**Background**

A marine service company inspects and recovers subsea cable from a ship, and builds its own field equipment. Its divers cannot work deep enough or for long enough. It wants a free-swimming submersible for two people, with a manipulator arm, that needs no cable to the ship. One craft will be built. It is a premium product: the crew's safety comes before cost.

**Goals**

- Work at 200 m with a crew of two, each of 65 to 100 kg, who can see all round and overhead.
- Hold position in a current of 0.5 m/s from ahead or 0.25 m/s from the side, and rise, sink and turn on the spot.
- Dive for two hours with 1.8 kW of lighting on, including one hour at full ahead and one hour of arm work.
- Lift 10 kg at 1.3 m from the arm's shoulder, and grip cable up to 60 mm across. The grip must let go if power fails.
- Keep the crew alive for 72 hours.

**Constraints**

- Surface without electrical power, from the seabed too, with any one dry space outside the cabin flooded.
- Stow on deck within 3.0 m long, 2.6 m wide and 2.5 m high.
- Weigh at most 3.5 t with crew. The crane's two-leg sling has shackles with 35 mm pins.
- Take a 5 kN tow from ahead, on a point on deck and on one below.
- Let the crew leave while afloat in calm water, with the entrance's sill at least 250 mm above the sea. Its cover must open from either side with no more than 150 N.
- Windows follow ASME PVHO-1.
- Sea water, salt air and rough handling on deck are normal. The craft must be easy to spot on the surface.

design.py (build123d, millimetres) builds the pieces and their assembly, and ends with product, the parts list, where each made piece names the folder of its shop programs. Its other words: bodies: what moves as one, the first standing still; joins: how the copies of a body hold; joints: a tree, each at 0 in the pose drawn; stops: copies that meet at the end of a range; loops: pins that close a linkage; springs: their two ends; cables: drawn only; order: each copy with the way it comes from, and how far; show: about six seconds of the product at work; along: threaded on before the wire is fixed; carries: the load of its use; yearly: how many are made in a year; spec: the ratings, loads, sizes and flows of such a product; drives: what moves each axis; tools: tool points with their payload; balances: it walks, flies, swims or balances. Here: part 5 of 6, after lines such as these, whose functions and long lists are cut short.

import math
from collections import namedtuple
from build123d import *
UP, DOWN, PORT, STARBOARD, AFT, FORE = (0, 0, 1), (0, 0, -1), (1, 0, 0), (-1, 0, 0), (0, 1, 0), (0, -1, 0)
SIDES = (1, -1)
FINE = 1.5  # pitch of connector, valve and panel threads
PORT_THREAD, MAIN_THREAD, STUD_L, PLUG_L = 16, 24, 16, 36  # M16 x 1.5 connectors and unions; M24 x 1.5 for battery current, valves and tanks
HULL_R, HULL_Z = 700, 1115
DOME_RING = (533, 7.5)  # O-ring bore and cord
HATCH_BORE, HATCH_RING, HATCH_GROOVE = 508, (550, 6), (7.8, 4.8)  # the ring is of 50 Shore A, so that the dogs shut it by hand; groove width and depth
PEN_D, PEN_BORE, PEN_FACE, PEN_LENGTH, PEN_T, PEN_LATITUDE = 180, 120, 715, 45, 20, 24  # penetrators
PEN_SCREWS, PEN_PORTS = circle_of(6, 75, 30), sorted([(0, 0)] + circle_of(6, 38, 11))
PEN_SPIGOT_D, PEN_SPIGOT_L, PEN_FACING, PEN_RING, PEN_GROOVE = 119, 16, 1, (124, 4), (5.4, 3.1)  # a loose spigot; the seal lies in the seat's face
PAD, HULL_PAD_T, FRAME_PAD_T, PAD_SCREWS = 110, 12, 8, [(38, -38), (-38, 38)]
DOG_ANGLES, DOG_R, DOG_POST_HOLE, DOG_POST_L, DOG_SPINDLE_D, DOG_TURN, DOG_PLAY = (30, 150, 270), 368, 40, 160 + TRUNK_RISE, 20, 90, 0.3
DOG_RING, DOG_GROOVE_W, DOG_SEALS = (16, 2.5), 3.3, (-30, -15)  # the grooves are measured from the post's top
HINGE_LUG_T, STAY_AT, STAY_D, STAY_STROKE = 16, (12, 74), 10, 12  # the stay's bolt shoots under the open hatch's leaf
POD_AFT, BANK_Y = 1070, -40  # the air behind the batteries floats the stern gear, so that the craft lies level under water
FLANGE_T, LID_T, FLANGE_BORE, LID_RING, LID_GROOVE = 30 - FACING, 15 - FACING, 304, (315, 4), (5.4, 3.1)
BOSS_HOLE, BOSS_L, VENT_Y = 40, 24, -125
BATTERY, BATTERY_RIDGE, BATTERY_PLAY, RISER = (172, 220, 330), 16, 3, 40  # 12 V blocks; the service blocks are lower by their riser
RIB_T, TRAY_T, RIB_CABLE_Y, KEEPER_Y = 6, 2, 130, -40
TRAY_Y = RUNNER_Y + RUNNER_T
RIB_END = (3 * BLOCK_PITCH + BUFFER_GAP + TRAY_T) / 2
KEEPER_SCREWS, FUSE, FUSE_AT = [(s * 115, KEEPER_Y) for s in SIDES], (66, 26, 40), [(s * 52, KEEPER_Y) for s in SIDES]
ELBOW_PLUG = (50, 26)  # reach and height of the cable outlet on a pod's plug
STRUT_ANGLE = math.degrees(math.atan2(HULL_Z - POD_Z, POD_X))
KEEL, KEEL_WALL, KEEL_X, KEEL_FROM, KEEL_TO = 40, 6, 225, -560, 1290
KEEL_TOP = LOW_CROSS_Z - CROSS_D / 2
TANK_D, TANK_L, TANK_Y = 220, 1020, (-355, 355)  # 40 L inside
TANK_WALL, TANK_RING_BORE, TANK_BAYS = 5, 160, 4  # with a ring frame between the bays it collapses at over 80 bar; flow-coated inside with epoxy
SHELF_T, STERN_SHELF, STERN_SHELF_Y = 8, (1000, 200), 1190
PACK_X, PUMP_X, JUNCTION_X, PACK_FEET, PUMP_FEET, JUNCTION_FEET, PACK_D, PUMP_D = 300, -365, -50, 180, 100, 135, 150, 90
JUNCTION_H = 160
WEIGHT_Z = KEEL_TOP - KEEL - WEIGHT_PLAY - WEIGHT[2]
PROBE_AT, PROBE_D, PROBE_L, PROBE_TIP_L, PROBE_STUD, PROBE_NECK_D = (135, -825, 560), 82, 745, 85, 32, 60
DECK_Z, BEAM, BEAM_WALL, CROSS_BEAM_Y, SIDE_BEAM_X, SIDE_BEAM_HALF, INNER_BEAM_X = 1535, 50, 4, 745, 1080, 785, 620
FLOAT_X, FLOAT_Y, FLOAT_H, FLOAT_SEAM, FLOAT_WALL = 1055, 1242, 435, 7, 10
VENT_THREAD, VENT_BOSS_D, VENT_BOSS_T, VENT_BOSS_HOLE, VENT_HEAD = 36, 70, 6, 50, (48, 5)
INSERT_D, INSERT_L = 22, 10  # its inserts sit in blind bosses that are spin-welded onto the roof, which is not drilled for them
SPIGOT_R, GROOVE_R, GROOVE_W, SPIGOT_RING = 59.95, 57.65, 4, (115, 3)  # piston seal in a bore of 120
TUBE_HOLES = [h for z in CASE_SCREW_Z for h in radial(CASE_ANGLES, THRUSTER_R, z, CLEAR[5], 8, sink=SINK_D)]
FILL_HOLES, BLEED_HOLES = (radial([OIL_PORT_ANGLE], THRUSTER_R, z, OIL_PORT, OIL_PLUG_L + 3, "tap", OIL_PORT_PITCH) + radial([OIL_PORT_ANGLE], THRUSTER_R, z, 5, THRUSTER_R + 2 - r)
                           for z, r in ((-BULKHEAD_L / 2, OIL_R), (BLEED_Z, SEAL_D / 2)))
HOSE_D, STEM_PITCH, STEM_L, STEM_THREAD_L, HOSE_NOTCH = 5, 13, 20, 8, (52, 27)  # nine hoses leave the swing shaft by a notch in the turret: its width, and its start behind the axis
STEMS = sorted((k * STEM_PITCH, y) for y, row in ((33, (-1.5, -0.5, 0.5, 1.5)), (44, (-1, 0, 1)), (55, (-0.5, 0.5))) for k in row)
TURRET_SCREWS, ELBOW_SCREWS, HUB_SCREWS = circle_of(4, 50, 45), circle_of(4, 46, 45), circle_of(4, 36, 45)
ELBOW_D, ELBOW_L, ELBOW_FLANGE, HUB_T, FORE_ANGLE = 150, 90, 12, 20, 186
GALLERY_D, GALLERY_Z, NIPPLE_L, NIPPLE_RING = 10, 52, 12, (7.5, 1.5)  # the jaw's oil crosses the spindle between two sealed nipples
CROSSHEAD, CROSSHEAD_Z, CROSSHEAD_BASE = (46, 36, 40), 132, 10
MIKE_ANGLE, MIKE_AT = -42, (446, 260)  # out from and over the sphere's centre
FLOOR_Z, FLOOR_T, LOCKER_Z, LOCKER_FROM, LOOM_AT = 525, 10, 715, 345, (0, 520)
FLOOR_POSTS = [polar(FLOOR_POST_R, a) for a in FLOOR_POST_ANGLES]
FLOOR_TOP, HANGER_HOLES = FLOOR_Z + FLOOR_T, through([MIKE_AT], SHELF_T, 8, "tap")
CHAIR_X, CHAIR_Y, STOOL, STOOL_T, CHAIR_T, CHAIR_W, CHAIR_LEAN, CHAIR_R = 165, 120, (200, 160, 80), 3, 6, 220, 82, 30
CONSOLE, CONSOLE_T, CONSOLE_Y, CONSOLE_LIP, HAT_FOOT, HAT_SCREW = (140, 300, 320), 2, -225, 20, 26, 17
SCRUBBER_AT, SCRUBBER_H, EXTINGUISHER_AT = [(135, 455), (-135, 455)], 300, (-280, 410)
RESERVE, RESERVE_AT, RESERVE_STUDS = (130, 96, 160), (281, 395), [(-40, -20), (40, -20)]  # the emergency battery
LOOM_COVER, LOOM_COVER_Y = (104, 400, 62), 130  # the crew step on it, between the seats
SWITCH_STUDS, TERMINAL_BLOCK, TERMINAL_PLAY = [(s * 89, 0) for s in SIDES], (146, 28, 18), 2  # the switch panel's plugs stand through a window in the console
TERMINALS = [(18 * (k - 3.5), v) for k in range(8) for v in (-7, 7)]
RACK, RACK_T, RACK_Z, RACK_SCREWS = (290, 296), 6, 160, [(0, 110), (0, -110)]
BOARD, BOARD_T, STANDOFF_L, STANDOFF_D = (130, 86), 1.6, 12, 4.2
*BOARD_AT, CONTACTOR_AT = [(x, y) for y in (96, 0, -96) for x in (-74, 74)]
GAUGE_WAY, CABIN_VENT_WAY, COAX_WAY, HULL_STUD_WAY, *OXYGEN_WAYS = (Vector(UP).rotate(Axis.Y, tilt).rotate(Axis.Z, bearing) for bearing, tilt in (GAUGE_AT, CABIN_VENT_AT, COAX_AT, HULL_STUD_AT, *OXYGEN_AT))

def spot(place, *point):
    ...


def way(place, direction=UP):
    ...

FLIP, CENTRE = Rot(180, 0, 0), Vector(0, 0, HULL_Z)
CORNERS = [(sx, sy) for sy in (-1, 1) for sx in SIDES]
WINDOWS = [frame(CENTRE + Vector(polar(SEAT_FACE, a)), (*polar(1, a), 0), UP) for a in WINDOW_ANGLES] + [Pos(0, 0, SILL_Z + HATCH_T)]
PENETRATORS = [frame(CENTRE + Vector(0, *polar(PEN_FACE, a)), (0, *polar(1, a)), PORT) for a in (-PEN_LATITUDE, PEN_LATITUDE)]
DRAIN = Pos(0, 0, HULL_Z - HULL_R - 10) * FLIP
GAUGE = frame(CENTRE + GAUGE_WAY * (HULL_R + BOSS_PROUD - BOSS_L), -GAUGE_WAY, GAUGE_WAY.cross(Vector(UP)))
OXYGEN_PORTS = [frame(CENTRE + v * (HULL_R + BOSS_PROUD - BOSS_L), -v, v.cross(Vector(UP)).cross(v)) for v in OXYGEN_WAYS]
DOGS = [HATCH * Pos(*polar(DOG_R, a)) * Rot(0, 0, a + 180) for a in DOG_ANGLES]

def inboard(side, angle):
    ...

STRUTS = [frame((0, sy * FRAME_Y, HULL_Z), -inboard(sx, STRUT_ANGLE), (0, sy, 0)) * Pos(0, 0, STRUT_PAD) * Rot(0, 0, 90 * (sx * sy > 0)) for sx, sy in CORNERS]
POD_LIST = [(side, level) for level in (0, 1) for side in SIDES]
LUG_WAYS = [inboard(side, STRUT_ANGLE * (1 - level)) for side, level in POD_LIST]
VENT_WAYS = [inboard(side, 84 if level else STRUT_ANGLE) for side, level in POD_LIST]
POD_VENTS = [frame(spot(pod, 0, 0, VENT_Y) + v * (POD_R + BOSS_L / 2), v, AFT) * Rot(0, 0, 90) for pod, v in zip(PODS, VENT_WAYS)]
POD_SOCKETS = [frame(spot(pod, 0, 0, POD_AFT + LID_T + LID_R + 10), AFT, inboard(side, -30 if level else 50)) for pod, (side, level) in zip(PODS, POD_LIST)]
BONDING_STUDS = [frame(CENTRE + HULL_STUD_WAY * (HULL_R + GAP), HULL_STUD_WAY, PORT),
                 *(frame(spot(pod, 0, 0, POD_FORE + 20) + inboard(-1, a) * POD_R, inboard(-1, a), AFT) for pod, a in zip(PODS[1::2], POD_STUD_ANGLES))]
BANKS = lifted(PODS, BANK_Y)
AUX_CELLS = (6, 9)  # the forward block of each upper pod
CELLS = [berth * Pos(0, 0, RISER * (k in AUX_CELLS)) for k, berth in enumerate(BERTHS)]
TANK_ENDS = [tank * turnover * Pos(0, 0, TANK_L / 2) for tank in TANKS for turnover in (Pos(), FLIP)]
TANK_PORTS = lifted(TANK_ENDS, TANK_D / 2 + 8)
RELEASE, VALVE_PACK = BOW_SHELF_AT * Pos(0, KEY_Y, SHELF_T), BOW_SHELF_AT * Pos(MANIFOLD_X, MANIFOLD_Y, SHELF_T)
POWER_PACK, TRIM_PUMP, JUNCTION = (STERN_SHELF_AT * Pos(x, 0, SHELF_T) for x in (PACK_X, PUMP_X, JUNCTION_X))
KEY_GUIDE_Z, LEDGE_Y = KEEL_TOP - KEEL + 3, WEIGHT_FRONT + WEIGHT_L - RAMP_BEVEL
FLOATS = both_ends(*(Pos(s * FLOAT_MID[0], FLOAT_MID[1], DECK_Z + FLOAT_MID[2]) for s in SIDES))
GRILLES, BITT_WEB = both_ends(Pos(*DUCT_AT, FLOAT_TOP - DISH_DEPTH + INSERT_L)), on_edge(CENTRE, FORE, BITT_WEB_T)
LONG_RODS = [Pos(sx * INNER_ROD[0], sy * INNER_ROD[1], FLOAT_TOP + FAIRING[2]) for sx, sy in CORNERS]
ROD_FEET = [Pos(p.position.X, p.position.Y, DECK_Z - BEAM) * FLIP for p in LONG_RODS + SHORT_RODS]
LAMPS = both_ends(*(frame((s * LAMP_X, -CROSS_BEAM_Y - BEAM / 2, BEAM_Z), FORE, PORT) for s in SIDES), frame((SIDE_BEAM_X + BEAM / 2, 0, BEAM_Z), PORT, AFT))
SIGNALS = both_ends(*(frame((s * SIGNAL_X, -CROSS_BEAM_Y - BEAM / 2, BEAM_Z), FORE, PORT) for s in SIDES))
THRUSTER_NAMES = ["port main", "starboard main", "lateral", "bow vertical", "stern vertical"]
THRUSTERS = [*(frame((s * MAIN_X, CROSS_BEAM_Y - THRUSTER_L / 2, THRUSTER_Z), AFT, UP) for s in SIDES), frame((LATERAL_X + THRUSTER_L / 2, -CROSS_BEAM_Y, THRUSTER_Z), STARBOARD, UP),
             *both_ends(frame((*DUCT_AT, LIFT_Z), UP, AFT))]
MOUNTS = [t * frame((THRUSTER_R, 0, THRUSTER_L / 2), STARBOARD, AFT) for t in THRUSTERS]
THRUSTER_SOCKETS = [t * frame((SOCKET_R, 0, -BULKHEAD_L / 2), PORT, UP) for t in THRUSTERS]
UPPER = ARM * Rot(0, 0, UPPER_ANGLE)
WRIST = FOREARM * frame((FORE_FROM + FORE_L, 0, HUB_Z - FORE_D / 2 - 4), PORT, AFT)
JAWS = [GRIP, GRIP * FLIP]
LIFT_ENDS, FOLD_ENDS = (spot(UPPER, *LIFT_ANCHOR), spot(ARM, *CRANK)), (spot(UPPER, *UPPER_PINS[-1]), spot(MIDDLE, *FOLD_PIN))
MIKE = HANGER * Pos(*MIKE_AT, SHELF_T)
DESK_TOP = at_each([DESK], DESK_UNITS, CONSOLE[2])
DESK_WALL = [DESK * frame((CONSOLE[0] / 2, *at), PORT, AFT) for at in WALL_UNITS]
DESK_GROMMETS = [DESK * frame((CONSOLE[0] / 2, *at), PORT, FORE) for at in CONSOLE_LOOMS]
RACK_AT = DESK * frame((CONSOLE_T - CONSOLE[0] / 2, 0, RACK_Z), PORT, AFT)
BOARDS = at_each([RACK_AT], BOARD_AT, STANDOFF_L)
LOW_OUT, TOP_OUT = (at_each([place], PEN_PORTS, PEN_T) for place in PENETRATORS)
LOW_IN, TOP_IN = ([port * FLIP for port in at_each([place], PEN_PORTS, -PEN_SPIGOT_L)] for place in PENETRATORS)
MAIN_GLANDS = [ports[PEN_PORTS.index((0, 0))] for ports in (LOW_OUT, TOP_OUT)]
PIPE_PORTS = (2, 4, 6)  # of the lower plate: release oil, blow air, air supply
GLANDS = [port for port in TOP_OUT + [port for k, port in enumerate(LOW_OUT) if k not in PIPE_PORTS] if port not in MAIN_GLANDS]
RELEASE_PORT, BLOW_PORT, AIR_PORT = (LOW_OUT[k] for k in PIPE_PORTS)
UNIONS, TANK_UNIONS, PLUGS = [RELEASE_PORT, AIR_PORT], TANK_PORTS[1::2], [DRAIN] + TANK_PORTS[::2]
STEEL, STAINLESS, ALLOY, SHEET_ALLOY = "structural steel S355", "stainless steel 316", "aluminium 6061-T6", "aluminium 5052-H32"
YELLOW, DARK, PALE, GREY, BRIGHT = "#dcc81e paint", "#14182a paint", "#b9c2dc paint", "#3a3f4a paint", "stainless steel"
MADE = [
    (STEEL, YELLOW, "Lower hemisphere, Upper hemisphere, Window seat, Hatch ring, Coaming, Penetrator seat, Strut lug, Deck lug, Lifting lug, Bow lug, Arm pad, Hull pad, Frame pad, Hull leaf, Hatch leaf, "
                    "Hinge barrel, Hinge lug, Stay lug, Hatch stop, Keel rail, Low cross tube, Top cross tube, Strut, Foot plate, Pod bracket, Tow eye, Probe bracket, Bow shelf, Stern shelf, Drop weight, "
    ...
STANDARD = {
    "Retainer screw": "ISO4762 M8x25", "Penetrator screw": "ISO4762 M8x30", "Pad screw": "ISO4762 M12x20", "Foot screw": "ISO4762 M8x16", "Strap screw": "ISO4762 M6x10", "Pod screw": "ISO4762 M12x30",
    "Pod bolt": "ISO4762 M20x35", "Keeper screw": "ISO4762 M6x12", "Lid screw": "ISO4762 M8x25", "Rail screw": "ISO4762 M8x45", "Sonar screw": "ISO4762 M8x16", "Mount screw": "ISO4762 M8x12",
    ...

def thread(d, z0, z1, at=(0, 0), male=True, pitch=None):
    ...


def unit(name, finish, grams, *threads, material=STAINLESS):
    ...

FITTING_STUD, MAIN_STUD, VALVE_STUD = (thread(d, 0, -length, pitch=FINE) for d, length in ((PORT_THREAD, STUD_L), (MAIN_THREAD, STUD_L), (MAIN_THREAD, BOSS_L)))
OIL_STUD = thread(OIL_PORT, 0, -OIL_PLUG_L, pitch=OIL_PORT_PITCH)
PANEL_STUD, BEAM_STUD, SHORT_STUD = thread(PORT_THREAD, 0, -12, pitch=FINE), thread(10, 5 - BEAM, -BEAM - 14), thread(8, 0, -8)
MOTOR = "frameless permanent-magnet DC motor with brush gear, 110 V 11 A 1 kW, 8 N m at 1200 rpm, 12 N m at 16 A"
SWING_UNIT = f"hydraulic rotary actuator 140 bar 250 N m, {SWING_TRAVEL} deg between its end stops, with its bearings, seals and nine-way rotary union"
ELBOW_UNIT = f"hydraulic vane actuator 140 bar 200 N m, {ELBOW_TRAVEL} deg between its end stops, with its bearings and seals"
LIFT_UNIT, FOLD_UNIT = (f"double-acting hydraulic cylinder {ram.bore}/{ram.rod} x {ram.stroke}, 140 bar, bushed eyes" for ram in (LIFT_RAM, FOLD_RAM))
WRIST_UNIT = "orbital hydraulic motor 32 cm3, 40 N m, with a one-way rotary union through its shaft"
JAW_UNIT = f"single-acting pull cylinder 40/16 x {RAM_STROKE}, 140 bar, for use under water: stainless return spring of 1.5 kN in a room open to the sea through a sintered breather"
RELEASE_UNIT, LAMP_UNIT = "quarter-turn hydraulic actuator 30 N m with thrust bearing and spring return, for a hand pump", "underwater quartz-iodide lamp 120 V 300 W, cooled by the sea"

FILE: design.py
STAY_UNIT = f"stainless index plunger M16 x 1.5, bolt {STAY_D} x {STAY_STROKE}, sprung, with a rest position"
PROBE_UNIT, SONAR_UNIT, SOUNDER_UNIT = "cable-finding magnetometer probe 24 V 5 W", "scanning sonar 24 V 20 W", "echo sounder with depth sensor 24 V 5 W"
PIECES = {name: {"folder": name.lower().replace(" ", "_"), "material": material, "finish": finish} for material, finish, names in MADE for name in names.split(", ")}
PIECES |= {name: {"bought": size, "material": STAINLESS, "finish": BRIGHT} for name, size in STANDARD.items()}
PIECES |= {f"{name} O-ring": {"bought": "ORING {}x{}".format(*size), "material": "rubber NBR"}
           for name, size in (("Dome", DOME_RING), ("Hatch", HATCH_RING), ("Penetrator", PEN_RING), ("Lid", LID_RING), ("Case", SPIGOT_RING), ("Dog", DOG_RING), ("Gallery", NIPPLE_RING))}
PIECES |= {f"{name} bearing {ring}": {"bought": f"BEARING {size}"} for name, size in (("Main", 6204), ("Tail", 6004)) for ring in ("outer", "inner")}
PIECES |= {
    "Dome": unit("cast acrylic viewport 546 x 35, PVHO-1", "clear", 10400, material="acrylic"),
    "Connector": unit("keyed bulkhead connector M16 x 1.5 with its face seal and plug, 25 A, 30 bar", "black rubber", 90, FITTING_STUD),
    "Power connector": unit("keyed bulkhead connector M24 x 1.5 with its face seal and right-angle plug, 100 A, 30 bar", "black rubber", 210, MAIN_STUD),

    "Cable penetrator": unit("potted hull penetrator M16 x 1.5 with its face seal and a keyed plug at each end, 25 A, 30 bar", "black rubber", 140, thread(PORT_THREAD, 0, -PEN_T - PEN_SPIGOT_L, pitch=FINE)),
    "Power penetrator": unit("potted hull penetrator M24 x 1.5 with its face seal and a keyed plug at each end, 100 A, 30 bar", "black rubber", 300, thread(MAIN_THREAD, 0, -PEN_T - PEN_SPIGOT_L, pitch=FINE)),
    "Hull stop valve": unit("quarter-turn ball valve M16 x 1.5 for 6 mm tube, 200 bar, with bonded seal", BRIGHT, 170, FITTING_STUD),
    "Signal penetrator": unit("potted hull penetrator M24 x 1.5 with its face seal and a keyed plug at each end, one coaxial and four screened ways, 30 bar", "black rubber", 260, VALVE_STUD),
    "Oxygen valve": unit("through-hull oxygen stop valve M24 x 1.5 for 6 mm tube, with check valve, needle valve, flow meter 0 to 5 L/min and bonded seal, cleaned for oxygen", BRIGHT, 650, VALVE_STUD),
    "Bonding stud": unit("capped weld stud 14 x 8 for a bonding lead", DARK, 9),
    "Deck eye": unit("weld-on lashing eye 40 x 50 x 10", BRIGHT, 120),
    "Grille insert": unit("blind polyethylene spin-weld boss 22 x 10 with a moulded-in stainless insert M5", "#dcc81e plastic", 5, thread(5, INSERT_L, 2, male=False), material="HDPE"),
    "Vent boss": unit("polyethylene spin-weld fitting M36 x 1.5", "#dcc81e plastic", 25, thread(VENT_THREAD, VENT_BOSS_T, -FLOAT_WALL, male=False, pitch=FINE), material="HDPE"),
    "Nose vent": unit("flush solenoid vent cartridge M36 x 1.5, bore 12, normally shut, potted, with face seal, 24 V 4 W", "#dcc81e plastic", 180,
                      thread(VENT_THREAD, 0, -VENT_BOSS_T - FLOAT_WALL, pitch=FINE), material="acetal (POM)"),
    "Wrist key": unit("parallel key DIN 6885 A 5 x 5 x 28", BRIGHT, 5), "Wrist washer": unit("shim ring DIN 988 30 x 42 x 1", BRIGHT, 5),
    "Wrist circlip": unit("stainless circlip DIN 471 30 x 1.5", BRIGHT, 4, material="stainless spring steel 301") | {"flexible": True},
    "Check valve": unit("check valve M16 x 1.5 for 6 mm tube, 200 bar, with bonded seal", BRIGHT, 90, FITTING_STUD),
    "Equalising valve": unit("through-hull vent valve, bore 10, opened by hand from either side, lifting at 50 mbar of cabin pressure, with face seal", BRIGHT, 550, VALVE_STUD),
    "Sea gauge": unit("Bourdon depth gauge 100 mm, 0 to 300 m, on a stop cock M24 x 1.5 with bonded seal", BRIGHT, 800, MAIN_STUD),
    "Fill valve": unit("oil fill nipple with ball check and cap, M8 x 1 taper", BRIGHT, 8, OIL_STUD),
    "Bleed plug": unit("socket plug DIN 906 M8 x 1 taper", BRIGHT, 2, OIL_STUD),
    "Hose stem": unit("swivel stem M6 with sealing ring, crimped on microbore hose DN2, 400 bar", BRIGHT, 7, thread(6, 0, -STEM_THREAD_L)),
    "Hinge washer": unit("large washer ISO 7093 13 x 37 x 3", BRIGHT, 22), "Pin washer": unit("large washer ISO 7093 13 x 37 x 3", BRIGHT, 22),
    "Dog pin": unit("stainless spring pin ISO 8752 5 x 28", BRIGHT, 3),
    "Union": unit("compression tube fitting M16 x 1.5 with bonded seal", BRIGHT, 80, FITTING_STUD),
    "Tank union": unit("bored-through compression tube fitting M24 x 1.5 with bonded seal", BRIGHT, 170, MAIN_STUD),
    "Drain plug": unit("screw plug DIN 910 M24 x 1.5 with bonded seal", BRIGHT, 95, thread(MAIN_THREAD, 0, -14, pitch=FINE)),
    "Drive pin": unit("stainless spring pin ISO 8752 6 x 28", BRIGHT, 4), "Crosshead pin": unit("hardened stainless grooved pin ISO 8740 8 x 36", BRIGHT, 14, material="stainless steel 420"),
    "Hatch spring": unit("torsion spring, chrome-silicon wire 9, epoxy-coated, 9 coils of 60, 65 N m as fitted", GREY, 900, material="spring steel"),
    "Stay plunger": unit(STAY_UNIT, BRIGHT, 45, FITTING_STUD), "Stay bolt": unit(STAY_UNIT, "black plastic", 55),
    "Probe": unit(PROBE_UNIT, DARK, 4200, thread(16, -8, -PROBE_STUD), material=ALLOY), "Probe tip": unit(PROBE_UNIT, "#d5d2e0 plastic", 500, material="acetal (POM)"),
    "Probe collar": unit(PROBE_UNIT, BRIGHT, 200),
    "Valve pack": unit("subsea hydraulic valve pack, 7 solenoid valves 24 V 20 W, each with a pressure-compensated flow regulator, 140 bar, with 160 bar relief and make-up valves on the work ports", DARK, 7000),
    "Power pack": unit("subsea hydraulic power pack 120 V 750 W, 140 bar 2.5 L/min, with bladder reservoir", GREY, 30000),
    "Trim pump": unit("seawater trim pump 120 V 370 W, 25 bar, with change-over valves", GREY, 9000),
    "Junction box": unit("oil-filled junction box with hand isolator, two-pole battery contactor 120 V 100 A, main fuses 80 A and 20 A, and pump relays fused at 10 A and 6 A", YELLOW, 9500),
    "Echo sounder": unit(SOUNDER_UNIT, DARK, 900, thread(10, 0, -22)), "Sounder bezel": unit(SOUNDER_UNIT, BRIGHT, 60),
    "Release actuator": unit(RELEASE_UNIT, DARK, 2000), "Release shaft": unit(RELEASE_UNIT, BRIGHT, 450),
    "Anode": unit("zinc anode 80 x 28 on an M6 stud", "zinc", 850, thread(6, 0, -8), material="zinc"),
    "Air bottle": unit("air bottle 10 L 200 bar with valve and regulator", YELLOW, 14000, material="alloy steel 42CrMo4"),
    "Oxygen bottle": unit("oxygen bottle 25 L 200 bar with valve and regulator", YELLOW, 36000, material="alloy steel 42CrMo4"),
    "Relief valve": unit("pod relief valve with hydrogen catalyst, leak probe and face seal", DARK, 500, VALVE_STUD),
    "Vent valve": unit("solenoid vent valve, bore 18, normally shut, with face seal, 24 V 8 W", DARK, 500, VALVE_STUD),
    "Main battery": unit("sealed lead-acid battery 12 V 100 Ah", "dark grey plastic", 31000, material="ABS"),
    "Service battery": unit("sealed lead-acid battery 12 V 65 Ah", "dark grey plastic", 22000, material="ABS"),
    "Emergency battery": unit("sealed lead-acid emergency pack 24 V 7 Ah in its case, with 10 A fuse and change-over diodes", "dark grey plastic", 5200,
                              *(thread(6, -2, -SHELF_T - 8, at) for at in RESERVE_STUDS), material="ABS"),
    "Main fuse": unit("fuse 100 A 150 V DC in a covered holder", "black plastic", 180, material="PBT-GF30 V0"),
    "Service fuse": unit("fuse 30 A 32 V DC in a covered holder", "black plastic", 120, material="PBT-GF30 V0"),
    "Beacon": unit("self-powered white flashing beacon", "white plastic", 500, SHORT_STUD),
    "Aerial": unit("VHF stub aerial", "black rubber", 150, SHORT_STUD),
    "Lamp": unit(LAMP_UNIT, BRIGHT, 700, BEAM_STUD), "Lamp glass": unit(LAMP_UNIT, "clear", 120, material="glass"),
    "Safety light": unit("underwater safety light 24 V 10 W", "#8a92a0 plastic", 300, BEAM_STUD),
    "Telephone transducer": unit("underwater telephone transducer 8.08 kHz", "black rubber", 500, BEAM_STUD),
    "Sonar base": unit(SONAR_UNIT, DARK, 1700, material=ALLOY), "Sonar head": unit(SONAR_UNIT, "#a9b0cc plastic", 1500, material="acetal (POM)"),
    "Diaphragm": unit("rolling diaphragm 80 with piston plate", "black rubber", 60, material="rubber NBR"),
    "Stator": unit(MOTOR, "blackened steel", 6500, material="electrical steel M400-50A"), "Rotor": unit(MOTOR, "copper", 3500, material="electrical steel M400-50A"),
    "Shaft seal": unit("spring-loaded mechanical shaft seal, cartridge 20 x 38 x 26", "blackened steel", 90),
    "Swing actuator": unit(SWING_UNIT, DARK, 10000, material=ALLOY),
    "Swing shaft": unit(SWING_UNIT, DARK, 3500, *(thread(10, -ELBOW_FLANGE, -0.5, at, False) for at in TURRET_SCREWS),
                        *(thread(6, -ELBOW_FLANGE, STEM_THREAD_L + 2 - ELBOW_FLANGE, at, False) for at in STEMS)),
    "Elbow actuator": unit(ELBOW_UNIT, DARK, 3600, *(thread(10, ELBOW_L, ELBOW_L - 18, at, False) for at in ELBOW_SCREWS), material=ALLOY),
    "Elbow shaft": unit(ELBOW_UNIT, DARK, 1600, *(thread(10, -ELBOW_FLANGE, -0.5, at, False) for at in HUB_SCREWS)),
    "Shoulder cylinder": unit(LIFT_UNIT, DARK, 1200), "Shoulder rod": unit(LIFT_UNIT, "chrome", 600),
    "Knuckle cylinder": unit(FOLD_UNIT, DARK, 1000), "Knuckle rod": unit(FOLD_UNIT, "chrome", 400),
    "Wrist motor": unit(WRIST_UNIT, DARK, 1900), "Wrist motor shaft": unit(WRIST_UNIT, BRIGHT, 400),
    "Wrist bush": unit("flanged polymer bush 30 x 34 x 20", "grey plastic", 7, material="acetal (POM)"),
    "Jaw cylinder": unit(JAW_UNIT, PALE, 620, material=ALLOY), "Jaw piston": unit(JAW_UNIT, "chrome", 170, thread(10, CROSSHEAD_Z, CROSSHEAD_Z + CROSSHEAD_BASE)),
    "Scrubber": unit("soda-lime scrubber canister, blower 24 V 12 W, with emergency cell", GREY, 6000, SHORT_STUD),
    "Extinguisher": unit("dry-powder extinguisher 1 kg in its cup", "#7a1c1c paint", 1900, SHORT_STUD),
    "Life jacket": unit("inflatable life jacket, packed", "#c85a1e plastic", 900, material="fabric"),
    "Joystick": unit("two-axis joystick, sprung to centre, with twin 10 k 5 % potentiometers and off-centre switches", "black plastic", 300, PANEL_STUD),
    "Stop button": unit("emergency stop switch 24 V 3 A", "#c0281e plastic", 50, PANEL_STUD),
    "Depth gauge": unit("display of depth 0 to 300 m, echo sounder and compass, 24 V 2 W", "black plastic", 250, PANEL_STUD),
    "Cabin monitor": unit("monitor for oxygen, carbon dioxide, temperature, pressure and insulation 24 V 2 W", "black plastic", 200, PANEL_STUD),
    "Switch panel": unit("panel of 16 toggle switches 24 V 5 A, with a fuse for each circuit, two lamp relays and 16 keyed plug-in terminals behind", "black plastic", 550,
                         *(thread(6, -1, -12, at) for at in SWITCH_STUDS)),
    "Sonar display": unit("display and control unit of the scanning sonar, 24 V 15 W", "black plastic", 1100, PANEL_STUD),
    "Leak alarm": unit("four-channel leak alarm with lamps and buzzer, 24 V 1 W", "black plastic", 80, PANEL_STUD),
    "Probe meter": unit("centre-zero meter of the cable-finding probe, 24 V 1 W", "black plastic", 90, PANEL_STUD),
    "Breathing set": unit("closed-circuit emergency breathing set with its own oxygen, mouthpiece and goggles, 3 h at rest, sealed in its case, in a quick-release holder", "#c85a1e plastic", 2200, SHORT_STUD),
    "Radio": unit("VHF radio 25 W and underwater telephone 100 W, 24 V", "black plastic", 1500, PANEL_STUD),
    "Microphone": unit("hand microphone in its holder", "black plastic", 200, SHORT_STUD),
    "Gas panel": unit("manifold of the air blow valves, with the release hand pump", "brass", 2200, PANEL_STUD),
    "Grommet": unit("grommet 50 x 2", "black rubber", 8, material="rubber EPDM"),
    "Thermal pad": unit("self-adhesive insulating thermal pad 14 x 34 x 7, 6 W/mK", "grey rubber", 10, material="silicone"),
    "Contactor": unit("sealed two-pole contactor 120 V 100 A, coil 24 V, with precharge and a block of six 20 A fuses", "black plastic", 900, material="PBT-GF30 V0"),
}
for name in ("Lower hemisphere", "Upper hemisphere", "Window seat", "Hatch ring"):
    PIECES[name]["inside"] = GREY
for finish, names in ((YELLOW, "Retainer screw, Pad screw, Pod screw, Foot bolt, Rail screw, Key bar"), (DARK, "Pod bolt, Arm screw, Turret screw, Hub screw")):
    for name in names.split(", "):
        PIECES[name]["finish"] = finish

# ---- Bodies, joins and the order of assembly
BODIES, JOINS, ORDER = {"frame": ["Lower hemisphere-1"]}, [], []


def one(name, k=0):
    return f"{name}-{k + 1}"


def some(name, count, k=0):
    """The k-th set of so many copies."""
    return [one(name, k * count + i) for i in range(count)]


def firsts(names):
    return [one(name) for name in names.split(", ")]


def fitting(place):
    """The copy that is screwed into a port."""
    kinds = {"Connector": THRUSTER_SOCKETS, "Power connector": POD_SOCKETS, "Cable penetrator": GLANDS, "Power penetrator": MAIN_GLANDS, "Check valve": [BLOW_PORT],
             "Union": UNIONS, "Tank union": TANK_UNIONS, "Drain plug": PLUGS}
    return next(one(name, places.index(place)) for name, places in kinds.items() if place in places)


def put(copies, side=None, travel=300, path=None, **joins):
    """A step of the order; a word such as weld= names what the copy is joined to there."""
    copies = [copies] if isinstance(copies, str) else copies
    JOINS.extend([copy, other, how] for how, others in joins.items() for other in ([others] if isinstance(others, str) else others) for copy in copies)
    return {"put": copies, **({"path": [list(move) for move in path]} if path else {"from": list(side), "travel": travel} if side is not None else {})}


def group(name, *steps):
    return {"group": name, "steps": list(steps)}


def by_hatch(x, y, lift=60):
    """From a place in the cabin: up, to the middle, and out through the hatch."""
    return [move for move in ((0, 0, lift), (0, -y, 0), (-x, 0, 0), (0, 0, 1600)) if any(move)]


def glaze(k):
    out = way(WINDOWS[k])
    return [put(one("Dome", k), out), put(one("Dome O-ring", k), out), put(one("Retainer", k), out), put(some("Retainer screw", 12, k), out, 150)]


LOWER, UPPER_SHELL = SHELLS = firsts("Lower hemisphere, Upper hemisphere")
ORDER += [group("trunk", put("Trunk-1"), put("Coaming-1", UP, weld="Trunk-1"), put("Hull leaf-1", UP, weld="Coaming-1"), put(firsts("Hinge lug, Stay lug, Hatch stop"), UP, weld="Hull leaf-1")),
          put(LOWER), put("Boss-13", DOWN, weld=LOWER), put(some("Floor post", len(FLOOR_POSTS)), UP, 700, weld=LOWER), put("Cabin shelf-1", UP, 500, weld=LOWER), put(UPPER_SHELL, UP, weld=LOWER),
          *(put(one("Window seat", k), way(WINDOWS[k]), weld=SHELLS) for k in range(6)), put("@trunk", UP),
          *(put(one("Penetrator seat", k), way(place), weld=SHELLS[k]) for k, place in enumerate(PENETRATORS)),
          *(put(one("Boss", 16 + k), v, weld=LOWER) for k, v in enumerate(OXYGEN_WAYS)), put("Bonding stud-1", HULL_STUD_WAY, weld=LOWER), put(some("Lifting lug", 2), UP, 400, weld=UPPER_SHELL),
          put("Bow lug-1", FORE, weld=UPPER_SHELL), put("Arm pad-1", FORE, weld="Bow lug-1"), put("Bitt lug-1", UP, weld=UPPER_SHELL),
          put("Boss-14", GAUGE_WAY, weld=UPPER_SHELL), put("Boss-15", CABIN_VENT_WAY, weld=UPPER_SHELL), put("Boss-16", COAX_WAY, weld=UPPER_SHELL), put(some("Dog post", 3), UP, weld=UPPER_SHELL)]
JOINS.append(["Trunk-1", UPPER_SHELL, "weld"])
for k, (sx, sy) in enumerate(CORNERS):
    ORDER += [put(one("Strut lug", k), way(STRUTS[k]), weld=LOWER), put(one("Hull pad", k), way(STRUTS[k]), weld=one("Strut lug", k)),
              put(one("Deck lug", k), (sx, 0, 1), weld=UPPER_SHELL), put(one("Hull pad", k + 4), UP, 400, weld=one("Deck lug", k))]
by_window = way(WINDOWS[5]) * 600
ORDER += [put("Microphone hanger-1", path=[(0, 0, -390), by_window], weld=UPPER_SHELL), put(fitting(DRAIN), DOWN), put("Equalising valve-1", CABIN_VENT_WAY, 100),
          put("Signal penetrator-1", COAX_WAY, 100),
          *(put(name, path=[way(place) * 60, *by_hatch(*tuple(spot(place, 0, 0, 90))[:2], 0)]) for name, place in zip(["Sea gauge-1", *some("Oxygen valve", 2)], [GAUGE, *OXYGEN_PORTS])),
          *(put(name, path=[(0, 0, 100), (0, -y, 0), (0, 0, HULL_Z - FLOOR_TOP - 100), (1300, 0, 0)]) for name, y in (("Floor-1", 130), ("Bow floor-1", -220))),
          *(put(one("Floor screw", k), path=by_hatch(*at)) for k, at in enumerate(FLOOR_POSTS))]

steps = [put("Low cross tube-1"), put(some("Keel rail", 2), DOWN, weld=some("Low cross tube", 2)), put("Low cross tube-2", UP)]
for k, (sx, sy) in enumerate(CORNERS):
    strut = one("Strut", k)
    steps += [put(one("Foot plate", k), (sx, 0, 0), weld=one("Low cross tube", k // 2)), put(strut, (sx, 0, 0), weld=[one("Foot plate", k), one("Top cross tube", k // 2)]),
              put(one("Pod bracket", k), UP, weld=strut), put(one("Strut collar", k), -way(STRUTS[k]), 100, weld=strut),
              put(one("Frame pad", k), -way(STRUTS[k]), 100, weld=one("Strut collar", k))]
    if sx > 0:
        steps.append(put(one("Top cross tube", k // 2), STARBOARD))
ORDER += [group("lower frame", *steps, put("Tow eye-1", FORE, weld="Top cross tube-1"), put("Probe bracket-1", FORE, weld="Top cross tube-1"), put("Bow shelf-1", FORE, weld="Low cross tube-1"),
                put("Stern shelf-1", UP, weld=some("Keel rail", 2)), put("Key guide-1", DOWN, weld=some("Keel rail", 2)), put(some("Tow gusset", 2), DOWN, 100, weld=firsts("Tow eye, Top cross tube")),
                *(put([one("Weight stop", k), one("Weight stop", k + 2), one("Weight ledge", k)], DOWN, weld=one("Keel rail", k)) for k in range(2)))]
for k in range(2):
    steps = [put(one("Tank shell", k)), *(put(ring, PORT, TANK_L, weld=one("Tank shell", k)) for ring in some("Tank ring", TANK_BAYS - 1, k))]
    for end in (2 * k, 2 * k + 1):
        steps += [put(one("Tank head", end), way(TANK_ENDS[end]), weld=one("Tank shell", k)), put(one("Boss", 8 + end), way(TANK_ENDS[end]), weld=one("Tank head", end))]
    ORDER.append(group(f"tank {k + 1}", *steps, *(put(fitting(TANK_PORTS[end]), way(TANK_ENDS[end])) for end in (2 * k, 2 * k + 1))))
ORDER += [group("cradle", put("@lower frame"), put("@tank 1", UP, 600), put("@tank 2", UP, 600), put(some("Air bottle", 2) + some("Oxygen bottle", 2), PORT, 1200),
                *(put(some(f"{name} strap", 2, k), UP, 600, clamp=one(held, k)) for name, held in (("Tank", "Tank shell"), ("Air", "Air bottle")) for k in range(2)),
                *(put(some("Oxygen strap", 2, k), path=[(0, 0, 230), (0, 700, 0)], clamp=one("Oxygen bottle", k)) for k in range(2)),
                put(some("Strap screw", 24), UP, 250), put(some("Anode", 6), DOWN, 150)),
          put("@cradle", DOWN, 700)]
for k, (place, (sx, sy)) in enumerate(zip(STRUTS, CORNERS)):
    ORDER += [put(one("Pad screw", 2 * k + i), path=[way(place) * 40, (0, way(place, at).Y, 0), (sx * 700, 0, 0)]) for i, at in enumerate(PAD_SCREWS)]

beams = some("Cross beam", 2)
steps = [put("Cross beam-1"), put(some("Inner beam", 2), UP, weld=beams), put("Cross beam-2", UP), put(some("Side beam", 2), UP, weld=beams)]
steps += [put(one("Rod sleeve", k), DOWN, 100, weld=one("Inner beam", place.position.X < 0) if k < len(LONG_RODS) else beams[place.position.Y > 0]) for k, place in enumerate(ROD_FEET)]
steps += [put(one("Lamp sleeve", k), way(place), 100, weld=one("Side beam", place.position.X < 0) if place in LAMPS[2::3] else beams[place.position.Y > 0]) for k, place in enumerate(LAMPS + SIGNALS)]
steps += [*(put(one("Weld nut", k), DOWN, weld=one("Rod sleeve", k)) for k in range(len(ROD_FEET))), put(some("Deck eye", 2), DOWN, weld=beams[0])]
for k, (sx, sy) in enumerate(CORNERS):
    steps += [put(one("Frame pad", k + 4), DOWN, weld=one("Inner beam", sx < 0)),
              put(one("Long stanchion", k), UP, weld=one("Inner beam", sx < 0)), put(one("Short stanchion", k), UP, weld=beams[sy < 0]),
              put(one("Rail knee", k), UP, weld=[one("Side beam", sx < 0), one("Side rail", sx < 0)]),
              put(one("Beam cap", k), (0, sy, 0), weld=one("Side beam", sx * sy > 0)), put(one("Rail brace", k), (0, sy, 0), weld=[one("Beam cap", k), one("Side rail", sx * sy > 0)])]
steps.append(put(some("Side rail", 2), UP))
for k in range(2):
    steps += [put(one("End rail", k), (FORE, AFT)[k], weld=some("Side rail", 2)), put(one("Duct bracket", k), UP, 400, weld=beams[k]),
              put(one("Mount plate", 3 + k), UP, weld=one("Duct bracket", k)), put(one("Rail sleeve", k), (FORE, AFT)[k], 100, weld=one("End rail", k))]
for k, plate in enumerate((0, 1, 2, 5)):
    steps += [put(one("Post", k), DOWN, weld=beams[k < 2]), put(one("Mount plate", plate), DOWN, weld=one("Post", k))]
ORDER += [group("deck frame", *steps)]

ORDER += [put("Microphone-1", path=[way(MIKE) * 20, (0, 0, -MIKE_AT[1]), by_window])]
TOP_NAMES, WALL_NAMES = some("Joystick", 2) + firsts("Stop button, Depth gauge, Cabin monitor, Sonar display, Leak alarm, Probe meter"), firsts("Switch panel, Radio, Gas panel")
ORDER += [group("drives", put("Drive rack-1"), put(some("Standoff", 20), FORE, 30, press="Drive rack-1"), put(some("Thermal pad", 10), AFT, 30, glue="Drive rack-1"),
                put(some("Drive board", 5) + ["Contactor-1"], AFT, 100), put(some("Board screw", 20) + some("Rack screw", 2, 1), AFT, 100)),
          group("console", put("Console-1"), put("Console front-1", DOWN, 100, weld="Console-1"), put(TOP_NAMES, UP), put(WALL_NAMES + some("Grommet", 2), AFT, 100),
                put(some("Panel nut", 10)[:len(TOP_NAMES)], path=[(0, 0, -14), (400, 0, 0)]), put(some("Panel nut", 10)[len(TOP_NAMES):] + some("Switch nut", 2), path=[(0, -20, 0), (400, 0, 0)]),
                put("@drives", PORT, 400), put(some("Rack screw", 2), FORE, 100), put("Console cover-1", STARBOARD), put("Console cover-2", PORT), put(some("Cover rod", 2), PORT, 400),
                put(some("Cover nut", 2), STARBOARD, 50), put(some("Cover nut", 2, 1), PORT, 50)),
          *(put(name, path=by_hatch(*at)) for name, at in zip(some("Scrubber", 2) + firsts("Extinguisher, Emergency battery"), SCRUBBER_AT + [EXTINGUISHER_AT, RESERVE_AT])),
          put(some("Battery nut", 2), path=by_hatch(*RESERVE_AT, -12)),
          put("Loom cover-1", path=by_hatch(0, LOOM_COVER_Y)), put(some("Cabin screw", 2, 4), path=by_hatch(0, LOOM_COVER_Y))]
for k, s in enumerate(SIDES):
    path = by_hatch(s * CHAIR_X, 180, 130)
    ORDER += [group(f"stool {k + 1}", put(one("Seat base", k)), put(some("Seat nut", 2, k), DOWN, 100, weld=one("Seat base", k))),
              put(one("Life jacket", k), path=path, rests="Floor-1"), put(f"@stool {k + 1}", path=path), put(some("Cabin screw", 2, k), path=path), put(one("Seat shell", k), path=path),
              put(some("Seat screw", 2, k), path=path), put([one("Seat cushion", k), one("Back cushion", k)], path=[(0, -30, 20), *by_hatch(s * CHAIR_X, 150)], glue=one("Seat shell", k))]
ORDER += [put("@console", path=by_hatch(0, CONSOLE_Y, 130)), put(some("Cabin screw", 4, 1), path=by_hatch(0, CONSOLE_Y, 500)),
          put(some("Breathing set", 2), path=[(0, -20, 0), *by_hatch(0, CONSOLE_Y - 135, 480)])]
for k, place in enumerate(PENETRATORS):
    valves = [put(valve, -way(place), 100) for valve in some("Hull stop valve", len(PIPE_PORTS)) if k == 0]
    ORDER += [group(f"penetrator {k + 1}", put(one("Penetrator plate", k)), *valves, put([fitting(port) for port in (LOW_OUT, TOP_OUT)[k]], way(place), 100)),
              put(one("Penetrator O-ring", k), way(place), 40), put(f"@penetrator {k + 1}", way(place), 150), put(some("Penetrator screw", 6, k), way(place), 80)]
ORDER += [step for k in range(6) for step in glaze(k)]

HATCH_RING_COPY = "Hatch ring-1"
# The hatch's O-ring is stretched over its groove's lip and snaps in under it; the dog posts are set to height from the faced coaming by a jig
ORDER += [put("Hatch O-ring-1", UP, snap="Coaming-1"),
          group("hatch", put(HATCH_RING_COPY), put("Hatch leaf-1", AFT, weld=HATCH_RING_COPY), put("Hinge barrel-1", AFT, weld="Hatch leaf-1"), put(firsts("Hatch handle, Hatch grip"), UP, weld=HATCH_RING_COPY),
                put("Hatch spring-1", PORT), put("Hatch spring-2", STARBOARD)),
          put("@hatch", path=[(0, -4, 6), (0, 0, 300)]), put("Hinge pin-1", PORT, 400),
          *(put(one(name, k), side, 50) for k, side in enumerate((PORT, STARBOARD)) for name in ("Hinge washer", "Hinge nut")), put(firsts("Stay plunger, Stay bolt"), PORT, 60)]
BODIES["stay bolt"] = ["Stay bolt-1"]
BODIES["hatch"] = [*firsts("Hatch ring, Hatch leaf, Hinge barrel, Hatch handle, Hatch grip"), *(one(name, 6) for name in ("Dome", "Dome O-ring", "Retainer")), *some("Retainer screw", 12, 6)]

main_blocks = iter(some("Main battery", 10))
BLOCKS = [one("Service battery", AUX_CELLS.index(k)) if k in AUX_CELLS else next(main_blocks) for k in range(len(CELLS))]
for k, (side, level) in enumerate(POD_LIST):
    shell, tray, ribs, keepers = one("Pod shell", k), one("Battery tray", k), some("Pod rib", 4, k), some("Battery keeper", 2, k)
    blocks, buffers, risers = BLOCKS[3 * k:3 * k + 3], some("Battery buffer", 4, k), some("Battery riser", 2, k - 2) * level
    rails, lugs = some("Pod rail", 2, k), some(("Foot lug", "Pod lug")[level], 2, k % 2)
    ORDER += [group(f"lid {k + 1}", put(one("Lid flange", k)), put(one("Lid head", k), AFT, weld=one("Lid flange", k)), put(one("Boss", 4 + k), AFT, weld=one("Lid head", k)), put(fitting(POD_SOCKETS[k]), AFT)),
              group(f"neck {k + 1}", put(one("Pod neck", k)), put(one("Pod flange", k), AFT, weld=one("Pod neck", k))),
              group(f"bank {k + 1}", put(tray), *(put(riser, UP, weld=tray) for riser in risers), put(blocks[0], UP, rests=risers or tray), put(blocks[1:], UP, rests=tray),
                    *(put(buffer, UP, glue=held) for buffer, held in zip(buffers, blocks + [tray]))),
              group(f"pod {k + 1}", put(shell), put(ribs[1], FORE, 700, weld=shell), put(ribs[0], FORE, weld=shell), put(ribs[2], AFT, 900, weld=shell), put(ribs[3], AFT, 600, weld=shell), put(keepers[0], FORE, weld=ribs[0]),
                    *(put(band, FORE, 600, weld=shell) for band in some("Pod band", 2, k - 2)[::-1] * level),
                    *(put(one("Pod hoop", 2 * k + end), (FORE, AFT)[end], 600, weld=shell) for end in range(2)),
                    *(put(lugs[end], LUG_WAYS[k], weld=one("Pod hoop", 2 * k + end)) for end in range(2)),
                    put(one("Boss", k), VENT_WAYS[k], weld=shell), put(one("Pod head", k), FORE, weld=shell), put(f"@neck {k + 1}", AFT),
                    *[put(one("Bonding stud", 1 + level), way(BONDING_STUDS[1 + level]), weld=shell)] if side < 0 else [], put(some("Battery rail", 2, k), AFT, 1700, weld=ribs),
                    put(rails, AFT, 1700, weld=ribs + [one("Pod flange", k)]), *[put("Nose guard-1", FORE, weld="Pod head-1"), put("Guard bar-1", FORE, weld="Nose guard-1")] if k == 0 else [],
                    put(one("Relief valve", k), VENT_WAYS[k]),
                    put(f"@bank {k + 1}", AFT, 1700), put(keepers[1], AFT, 700), put(some("Keeper screw", 2, k) + [one("Main fuse", k)] + [one("Service fuse", k - 2)] * level, AFT, 700),
                    put(some("Fuse screw", 2, k) + some("Fuse screw", 2, k + 2) * level, AFT, 700),
                    put(one("Lid O-ring", k), AFT), put(f"@lid {k + 1}", AFT), put(some("Lid screw", 8, k), AFT)),
              put(f"@pod {k + 1}", (side, 0, 0), 500)]
    JOINS += [[one("Pod neck", k), shell, "weld"], *([tray, runner, "rests"] for runner in rails)]
    ORDER.append(put(some(("Foot shim", "Pod shim")[level], 2, k % 2), *((LUG_WAYS[k], 80) if level else (inboard(side, STRUT_ANGLE - 90), 320))))
    for lug, end in enumerate((FORE, AFT), 2 * (k % 2)):
        ORDER.append(put(some("Pod screw", 2, lug) + [one("Pod bolt", lug)] if level else some("Foot bolt", 2, lug), end, 100))

ORDER += [put("Key bush-1", path=[(0, 0, -9), (0, -200, 0)], press="Bow shelf-1"), put("Key bush-2", path=[(0, 0, 15), (0, -200, 0)], press="Key guide-1"),
          put("Drop weight-1", path=[(0, -30, 0), (0, 0, -40), (0, -1500, 0)]) | {"turn": {"at": [0, LEDGE_Y, WEIGHT_Z], "axis": PORT, "angle": 1.5}},
          put(firsts("Release actuator, Release shaft"), path=[(0, 0, 42), (0, -300, 0)]),
          group("key", put("Release key-1"), put("Key bar-1", PORT, 100, weld="Release key-1")), put("@key", DOWN), put("Drive pin-1", STARBOARD, 60, press=["Release key-1", "Release shaft-1"]),
          put("Key guard-1", DOWN), put(some("Guard screw", 4), DOWN, 100),
          put(firsts("Echo sounder, Sounder bezel"), DOWN), put("Sounder nut-1", UP, 60), put("Valve pack-1", path=[(0, 0, 30), (0, -300, 0)]), put(firsts("Power pack, Trim pump, Junction box"), UP), put(some("Foot screw", 4), path=[(0, 0, 30), (0, -300, 0)]), put(some("Foot screw", 10)[4:], UP),
          put(firsts("Probe, Probe tip, Probe collar"), PORT, 100), put("Probe nut-1", STARBOARD, 60),
          put("@deck frame", UP, 700), put(some("Pad screw", 8, 1), UP, 100)]
BODIES |= {"release key": firsts("Release key, Release shaft, Key bar, Drive pin"), "weight": ["Drop weight-1", "Key guard-1", *some("Guard screw", 4)]}
LIGHTS = [[one("Lamp", k), one("Lamp glass", k)] for k in range(6)] + some("Safety light", 3) + ["Telephone transducer-1"]
for k, place in enumerate(LAMPS + SIGNALS):
    ORDER += [put(LIGHTS[k], way(place), 100), put(one("Lamp nut", k), -way(place), 40)]
ORDER += [put(firsts("Sonar base, Sonar head"), DOWN, 100), put(some("Sonar screw", 2), DOWN, 150)]

for k, place in enumerate(THRUSTERS):
    case, rear, nose, shaft = (one(f"Thruster {name}", k) for name in ("tube", "bulkhead", "nose", "shaft"))
    out, oil_side, name = way(place), -way(place, FILL_HOLES[0].along), THRUSTER_NAMES[k]
    races = [[one(f"{size} bearing {ring}", i) for ring in ("outer", "inner")] for size, i in (("Tail", k), ("Main", 2 * k), ("Main", 2 * k + 1))]
    JOINS += [[inner, shaft, "press"] for outer, inner in races] + [[outer, nose, "glue"] for outer, inner in races[1:]]
    ORDER += [group(f"{name} rotor", put(shaft), put(one("Rotor", k), -out, press=shaft), put(races[0], -out, 50), put(races[1], out, 200), put(races[2], out, 200)),
              group(f"{name} nose", put(nose), put(one("Shaft seal", k), -out, 100, press=nose), put(one("Case O-ring", 2 * k + 1), -out, 40), put(one("Bleed plug", k), oil_side, 30)),
              group(f"{name} tail", put(rear), put(one("Case O-ring", 2 * k), out, 40), put(fitting(THRUSTER_SOCKETS[k]), way(place, PORT), 60), put(one("Diaphragm", k), -out, 60),
                    put(one("Oil spring", k), -out, 60), put(one("Thruster cap", k), -out, 100), put(some("Cap screw", 3, k), -out, 80), put(one("Fill valve", k), oil_side, 30)),
              group(f"{name} thruster", put(case), put(one("Stator", k), -out, glue=case), put(f"@{name} tail", -out, 100), put(f"@{name} rotor", out), put(f"@{name} nose", out, 200),
                    *(put(one("Case screw", 6 * k + i), -way(place, hole.along), 40) for i, hole in enumerate(TUBE_HOLES)), put(one("Propeller pin", k), way(place, PORT), 100, press=shaft),
                    *(put(one(part, k), out, 100) for part in ("Propeller", "Propeller washer", "Propeller nut"))),
              put(f"@{name} thruster", way(MOUNTS[k]), 60), put(one("Thruster strap", k), way(MOUNTS[k]), 140, clamp=case), put(some("Mount screw", 2, k), way(MOUNTS[k]), 140)]
    BODIES[f"{name} rotor"] = [shaft, *(inner for outer, inner in races), *(one(part, k) for part in ("Rotor", "Propeller", "Propeller pin", "Propeller washer", "Propeller nut"))]

for k in range(len(FLOATS)):
    tank, inserts = one(("Ducted float", "Plain float")[k % 2], k // 2), some("Grille insert", 4, k // 2) * (k % 2 == 0)
    ORDER += [group(f"float {k + 1}", put(tank), put(some("Vent boss", 2, k) + inserts, UP, 50, weld=tank), put([one("Vent valve", k), *some("Nose vent", 2, k)], UP), put(one("Vent nut", k), DOWN, 500)),
              put(f"@float {k + 1}", UP, 600)]
for k in range(len(GRILLES)):
    ORDER += [put(one("Duct grille", k), UP, 100), put(some("Grille screw", 4, k), UP, 50)]
ORDER += [group("bitt", put("Bow strap-1"), put("Bitt-1", UP, weld="Bow strap-1"), put("Bitt knee-1", AFT, weld=firsts("Bitt, Bow strap")), put("Bitt web-1", DOWN, weld="Bow strap-1")),
          put("@bitt", UP, 600), put(some("Bitt bolt", 2), way(BITT_WEB), 40), put(firsts("Hatch fairing, Stern strap"), UP), put("Rail screw-1", FORE, 100), put("Rail screw-2", AFT, 100),
          put(some("Long tie rod", 4) + some("Short tie rod", 5), UP, 700), put(some("Deck washer", 8), UP, 100), put(some("Deck nut", 9) + firsts("Beacon, Aerial"), UP, 100)]
for k, place in enumerate(DOGS):
    (spindle, dog, lever), pins, rings = (one(name, k) for name in ("Dog spindle", "Dog", "Dog lever")), some("Dog pin", 2, k), some("Dog O-ring", 2, k)
    way_out = [way(place, PORT) * DOG_R, (0, 0, 700)]
    ORDER += [put(one("Dog stop", k), UP, 50, press=one("Dog post", k)),
              group(f"dog {k + 1}", put(spindle), put(dog, DOWN, 450), put(pins[0], way(place, AFT), 50, press=[dog, spindle]), put(rings[1], DOWN, 450), put(rings[0], DOWN, 450)), put(f"@dog {k + 1}", UP, 450),
              put(lever, path=[(0, 0, -50), *way_out]), put(pins[1], path=[way(place, AFT) * 45, (0, 0, -50), *way_out], press=[lever, spindle])]
    BODIES[f"dog {k + 1}"] = [spindle, dog, lever, *pins, *rings]
ORDER += glaze(6)

cheeks, sides, middles, reach = some("Turret cheek", 2), some("Upper side", 2), some("Middle side", 2), way(WRIST)
ORDER += [group("turret", put("Turret disc-1"), put(some("Cheek dowel", 2), DOWN, 50, press="Turret disc-1"), put(cheeks, DOWN), put(some("Cheek screw", 4), UP, 50),
                *(put(one("Pivot bush", k), (FORE, AFT)[k], 60, press=cheeks[k]) for k in range(2)),
                put(firsts("Shoulder cylinder, Shoulder rod"), DOWN), put("Crank pin-1", FORE, 100, press=cheeks)),
          group("upper link", put(sides[0]), put(firsts("Back web, Front web"), AFT, 100, weld=sides), put(sides[1], AFT, 100)),
          group("middle link", put("Middle core-1"), *(put(middles[k], (FORE, AFT)[k], 100, weld="Middle core-1") for k in range(2)),
                *(put(one("Pivot bush", 2 + k), (FORE, AFT)[k], 60, press=middles[k]) for k in range(2)), put(firsts("Elbow actuator, Elbow shaft"), FORE, 100), put(some("Elbow screw", 4), AFT, 100)),
          group("wrist", put("Wrist housing-1"), put("Wrist bush-1", -reach, 50, press="Wrist housing-1"), put("Wrist bush-2", reach, 50, press="Wrist housing-1"),
                put("Wrist spindle-1", reach, 100), put("Wrist washer-1", -reach, 50), put("Wrist circlip-1", -reach, 50)),
          group("palm", put("Palm disc-1"), put(some("Palm cheek", 2), reach, 100, weld="Palm disc-1"), put("Crosshead-1", FORE, 100)),
          group("jaw cylinder", put(firsts("Jaw cylinder, Jaw piston")), put("Gallery O-ring-2", -reach, 30)),
          group("forearm", put("Forearm root-1"), put("Forearm tube-1", reach, 100, weld="Forearm root-1"), put("Forearm hub-1", FORE, 100, weld="Forearm root-1"), put(firsts("Wrist motor, Wrist motor shaft"), reach, 150),
                put("Gallery O-ring-1", reach, 30), put("Wrist key-1", way(WRIST, PORT), 60, press="Wrist motor shaft-1"), put("@wrist", reach, 100), put(some("Wrist screw", 4), reach, 120),
                put("@jaw cylinder", reach, 100), put("@palm", reach, 100), put(some("Palm screw", 4), reach, 150), *(put(one("Jaw", k), way(JAWS[k], AFT), 100) for k in range(2)),
                put(some("Jaw pin", 2), FORE, 100), put(some("Jaw washer", 2), AFT, 50), put(some("Jaw nut", 2), AFT, 50), put(some("Crosshead pin", 2), FORE, 100, press="Crosshead-1")),
          put(firsts("Swing actuator, Swing shaft"), path=[(0, -40, 0), (0, 0, -100), (0, -600, 0)]), put(some("Arm screw", 4), FORE, 200),
          put(some("Hose stem", len(STEMS)), DOWN, 50), put("@turret", FORE), put(some("Turret screw", 4), DOWN, 50),
          put("@upper link", way(UPPER, PORT), 200), put("@middle link", way(UPPER, AFT), 90), put(firsts("Knuckle cylinder, Knuckle rod"), (FOLD_ENDS[0] - FOLD_ENDS[1]).normalized(), 500),
          put(some("Link pin", 4) + ["Fold pin-1"], FORE, 200), put(some("Pin washer", 5), AFT, 25), put(some("Pin nut", 5), AFT, 25), put("@forearm", FORE), put(some("Hub screw", 4), FORE, 100)]

BODIES |= {
    "turret": firsts("Swing shaft, Turret disc, Crank pin") + cheeks + some("Turret screw", 4) + some("Cheek screw", 4) + some("Cheek dowel", 2) + some("Pivot bush", 2) + some("Hose stem", len(STEMS)),
    "upper link": sides + firsts("Back web, Front web") + some("Link pin", 4) + some("Pin washer", 4) + some("Pin nut", 4),
    "shoulder barrel": ["Shoulder cylinder-1"], "shoulder rod": ["Shoulder rod-1"], "knuckle barrel": ["Knuckle cylinder-1"], "knuckle rod": ["Knuckle rod-1"],
    "middle link": middles + firsts("Middle core, Elbow actuator, Fold pin") + ["Pin washer-5", "Pin nut-5"] + some("Elbow screw", 4) + some("Pivot bush", 2, 1),
    "forearm": firsts("Elbow shaft, Forearm hub, Forearm root, Forearm tube, Wrist motor, Wrist housing") + some("Hub screw", 4) + some("Wrist screw", 4) + some("Wrist bush", 2),
    "gripper": firsts("Wrist motor shaft, Wrist spindle, Wrist key, Wrist washer, Wrist circlip, Jaw cylinder, Palm disc") + some("Palm screw", 4) + some("Palm cheek", 2)
               + some("Jaw pin", 2) + some("Jaw washer", 2) + some("Jaw nut", 2) + some("Gallery O-ring", 2),
    "jaw ram": firsts("Jaw piston, Crosshead") + some("Crosshead pin", 2), "jaw 1": ["Jaw-1"], "jaw 2": ["Jaw-2"],
}


def joint(name, on, moves, at, axis, span=None, kind="hinge", **more):
    return {"name": name, "type": kind, "on": on, "moves": moves, "at": list(at), "axis": list(axis), **({"range": list(span)} if span else {}), **more}


def cylinder_joints(name, ram, ends):
    length = (ends[1] - ends[0]).length
    return [joint(f"{name} barrel", "upper link", f"{name} barrel", ends[0], FORE),
            joint(f"{name} stroke", f"{name} barrel", f"{name} rod", ends[0], (ends[1] - ends[0]) / length, (ram.shut - length, ram.shut + ram.stroke - length), "slide")]


def drive(name, parts, rated, peak, speed):
    return {"joint": name, "by": parts, "rated": rated, "peak": peak, "speed": speed}


# ---- Cables, pipes and hoses
SHEATH, CORE, PIPE, HOSE, CORD = "black rubber", "#a02018 rubber", BRIGHT, "#14182a rubber", "#1c2230 rubber"
EARTH = "#5a9a28 rubber"
BEND = 3.2  # bend radius, in diameters
LOOM_Z, KEEL_RUN_Z, DECK_RUN_X = DECK_Z - BEAM - 9, KEEL_TOP - KEEL / 2, 700


def carried(route):
    """The points of a route with the body that carries each; a name among them holds for the points after it."""
    body = "frame"
    for item in route:
        if isinstance(item, str):
            body = item
        else:
            yield body, Vector(item)


def cable(d, finish, points):
    return {"d": d, "finish": finish, "through": [[body, [round(v, 2) for v in at], [round(v, 4) for v in heading]] for body, at, heading in points]}


def lead(d, finish, *route):
    """Straight runs with rounded corners."""
    points = list(carried(route))
    runs = [(b - a).normalized() for (_, a), (_, b) in zip(points, points[1:])]
    bends = []
    for (body, corner), before, after in zip(points[1:], runs, runs[1:]):
        back = max(d / 2, BEND * d * math.tan(math.radians(before.get_angle(after) / 2)))
        middle = [(body, corner + (after - before).normalized() * (math.hypot(back, BEND * d) - BEND * d), (before + after).normalized())] if before.dot(after) < -0.1 else []
        bends += [(body, corner - before * back, before), *middle, (body, corner + after * back, after)]
    return cable(d, finish, [(*points[0], runs[0]), *bends, (*points[-1], runs[-1])])


def hanging(d, finish, *route):
    """A free curve through its points."""
    at = [Vector(point) for point in route]
    return cable(d, finish, [("frame", p, (after - before).normalized()) for before, p, after in zip(at[:1] + at, at, at[1:] + at[-1:])])


def leaving(place, run, at=(0, 0), z=PLUG_L):
    """The end of a plug or stud, and the first corner behind it."""
    return [spot(place, *at, z), spot(place, *at, z + run)]


def entering(*plug):
    return leaving(*plug)[::-1]


def as_far_as(place, y, z=PLUG_L):
    """From a plug straight on to a station y."""
    return leaving(place, (y - spot(place, 0, 0, z).Y) / way(place).Y, z=z)


def cabin_run(port, layer, start=PLUG_L):
    """From a penetrator down through the shelf and forward under the loom cover; layer 0 lies on the floor."""
    x, y, z = port.position.X, LOOM_AT[1] + 10 - 20 * layer, FLOOR_TOP + 7 + 17 * layer
    return [*as_far_as(port, y, start), (x, y, LOCKER_Z - 22 + 6 * layer), (x, 340, z), (x, -60, z)]


def into_console(port, layer, k):
    at, grommet = [(0.31, 0.38)[layer] * v for v in PEN_PORTS[k]], DESK_GROMMETS[layer]
    return [*cabin_run(port, layer), spot(grommet, *at, 30), spot(grommet, *at, -42)]


def on_board(k, plug, run):
    return entering(BOARDS[k], run, plug, BOARD_T + 10)


def panel_stud(place, run=20, at=(0, 0)):
    return leaving(place * FLIP, run, at, 12)


def stud_side(place, run=30):
    """The leads of the units over the drive rack leave their studs sideways."""
    return [spot(place, u, 0, -12) for u in (PORT_THREAD / 2, run)]


def terminal(circuit, run=20):
    """Each cable of the switch panel has a plug of its own."""
    return leaving(DESK_WALL[0] * FLIP, run, TERMINALS[CIRCUITS.index(circuit)], TERMINAL_BLOCK[2])


def from_shelf(x, at):
    """From the front of the shelf down, under the loom cover and into the console."""
    return [(x, 336, LOCKER_Z), (x, 336, FLOOR_TOP + 42), (x, -60, FLOOR_TOP + 42), spot(DESK_GROMMETS[1], *at, 30), spot(DESK_GROMMETS[1], *at, -30)]


def beam_stud(place):
    return leaving(place * FLIP, 36, (0, 0), BEAM + 14)


def along_keel(x0, x):
    """From the front of the junction box to the run between the keel rails."""
    front = STERN_SHELF_Y - 75
    return [(x0, front, 335), (x0, front - 40, 335), (x0, front - 40, KEEL_RUN_Z), (x, 900, KEEL_RUN_Z)]


CABLES = []
CIRCUITS = ["leak alarm", "starboard deck", "depth gauge", "port deck", "radio", "stop button", "sonar", "lamp feed", "cabin monitor", "control", "reserve", "supply", "scrubber 1", "scrubber 2", "probe meter"]
BOX_TOP, VALVE_Z, CONTACTOR = spot(JUNCTION, 0, 0, JUNCTION_H).Z, spot(VALVE_PACK, 0, 0, 32).Z, RACK_AT * Pos(*CONTACTOR_AT, RACK_T)

# Batteries: links from block to block; each string's plus end through its fuse; both ends to the lid, with a bight to take it off by; each pod to the junction box
for k, (bank, (side, level)) in enumerate(zip(BANKS, POD_LIST)):
    cells, rise, fuse_top = CELLS[3 * k:3 * k + 3], RIB_CABLE_Y - TRAY_Y - TRAY_T - BATTERY[1] + 4, RIB_END + RIB_T + FUSE[2]
    for (string, d, height), (lane, _) in zip([(cells[level:], 8, BATTERY[1])] + [(cells[:1], 5, BATTERY[1] - RISER)] * level, FUSE_AT):
        posts = [leaving(cell, rise, (end * 110, 45), height - 4) for cell in string for end in (-1, 1)]
        CABLES += [lead(d, CORE, *a, *b[::-1]) for a, b in zip(posts[1::2], posts[2::2])]
        minus, plus = ([*post, spot(bank, x, RIB_CABLE_Y, post[1].Y - BANK_Y + 45)] for post, x in ((posts[0], lane - 2 * d), (posts[-1], lane)))
        pins = [entering(POD_SOCKETS[k] * FLIP, 90, (5 * s, 0) if d == 8 else (0, 8 * s), STUD_L) for s in SIDES]
        CABLES += [lead(d, CORE, *plus, spot(bank, lane, RIB_CABLE_Y, fuse_top - 15), spot(bank, lane, KEEPER_Y + FUSE[1] / 2, fuse_top - 15)),
                   lead(d, CORE, *leaving(bank, 40, (lane + 20, KEEPER_Y), fuse_top), spot(bank, lane, 120, POD_AFT - BANK_Y - 200), *pins[0]),
                   lead(d, SHEATH, *minus, spot(bank, lane - 2 * d, RIB_CABLE_Y, fuse_top + 40), spot(bank, lane - 2 * d, -110, POD_AFT - BANK_Y - 200), *pins[1])]
    x, y = JUNCTION_X + side * (80 - 30 * level), STERN_SHELF_Y + 40 * level
    CABLES.append(lead(16, SHEATH, *(spot(POD_SOCKETS[k], u, 0, ELBOW_PLUG[1]) for u in (ELBOW_PLUG[0], (385, 255)[level])), (x, y, 490), (x, y, BOX_TOP)))

# Leak probes: from each pod's valve down beside the hull, then aft to the junction box
for vent, (side, level) in zip(POD_VENTS, POD_LIST):
    x, z = JUNCTION_X + side * (100 - 8 * level), 515 + 8 * level
    bight = [(side * 678, VENT_Y, 835), (side * 672, VENT_Y, 795), (side * 575, VENT_Y, 720)] * level
    CABLES.append(lead(6, SHEATH, spot(vent, 0, -26, 28), spot(vent, 0, -72, 28), *bight, (side * 560, VENT_Y + 80, z), (side * 560, 1100, z), (x, STERN_SHELF_Y - 60, z), (x, STERN_SHELF_Y - 60, BOX_TOP)))

# Lower penetrator: the screened signals of leak probes, probe and echo sounder; the control cable; the 120 V main; and the 24 V supply
for k, d, end in ((0, 8, stud_side(DESK_TOP[6], 70)[::-1]), (1, 11, terminal("control", 48)[::-1]), (3, 16, [spot(CONTACTOR, -38, -18, 62)]), (5, 11, terminal("supply", 40)[::-1])):
    x = PEN_PORTS[k][0]
    CABLES += [lead(d, SHEATH, *as_far_as(LOW_OUT[k], 815), (x, 815, 490), (x, STERN_SHELF_Y - 45, 490), (x, STERN_SHELF_Y - 45, BOX_TOP)), lead(d, SHEATH, *into_console(LOW_IN[k], 1, k), *end)]
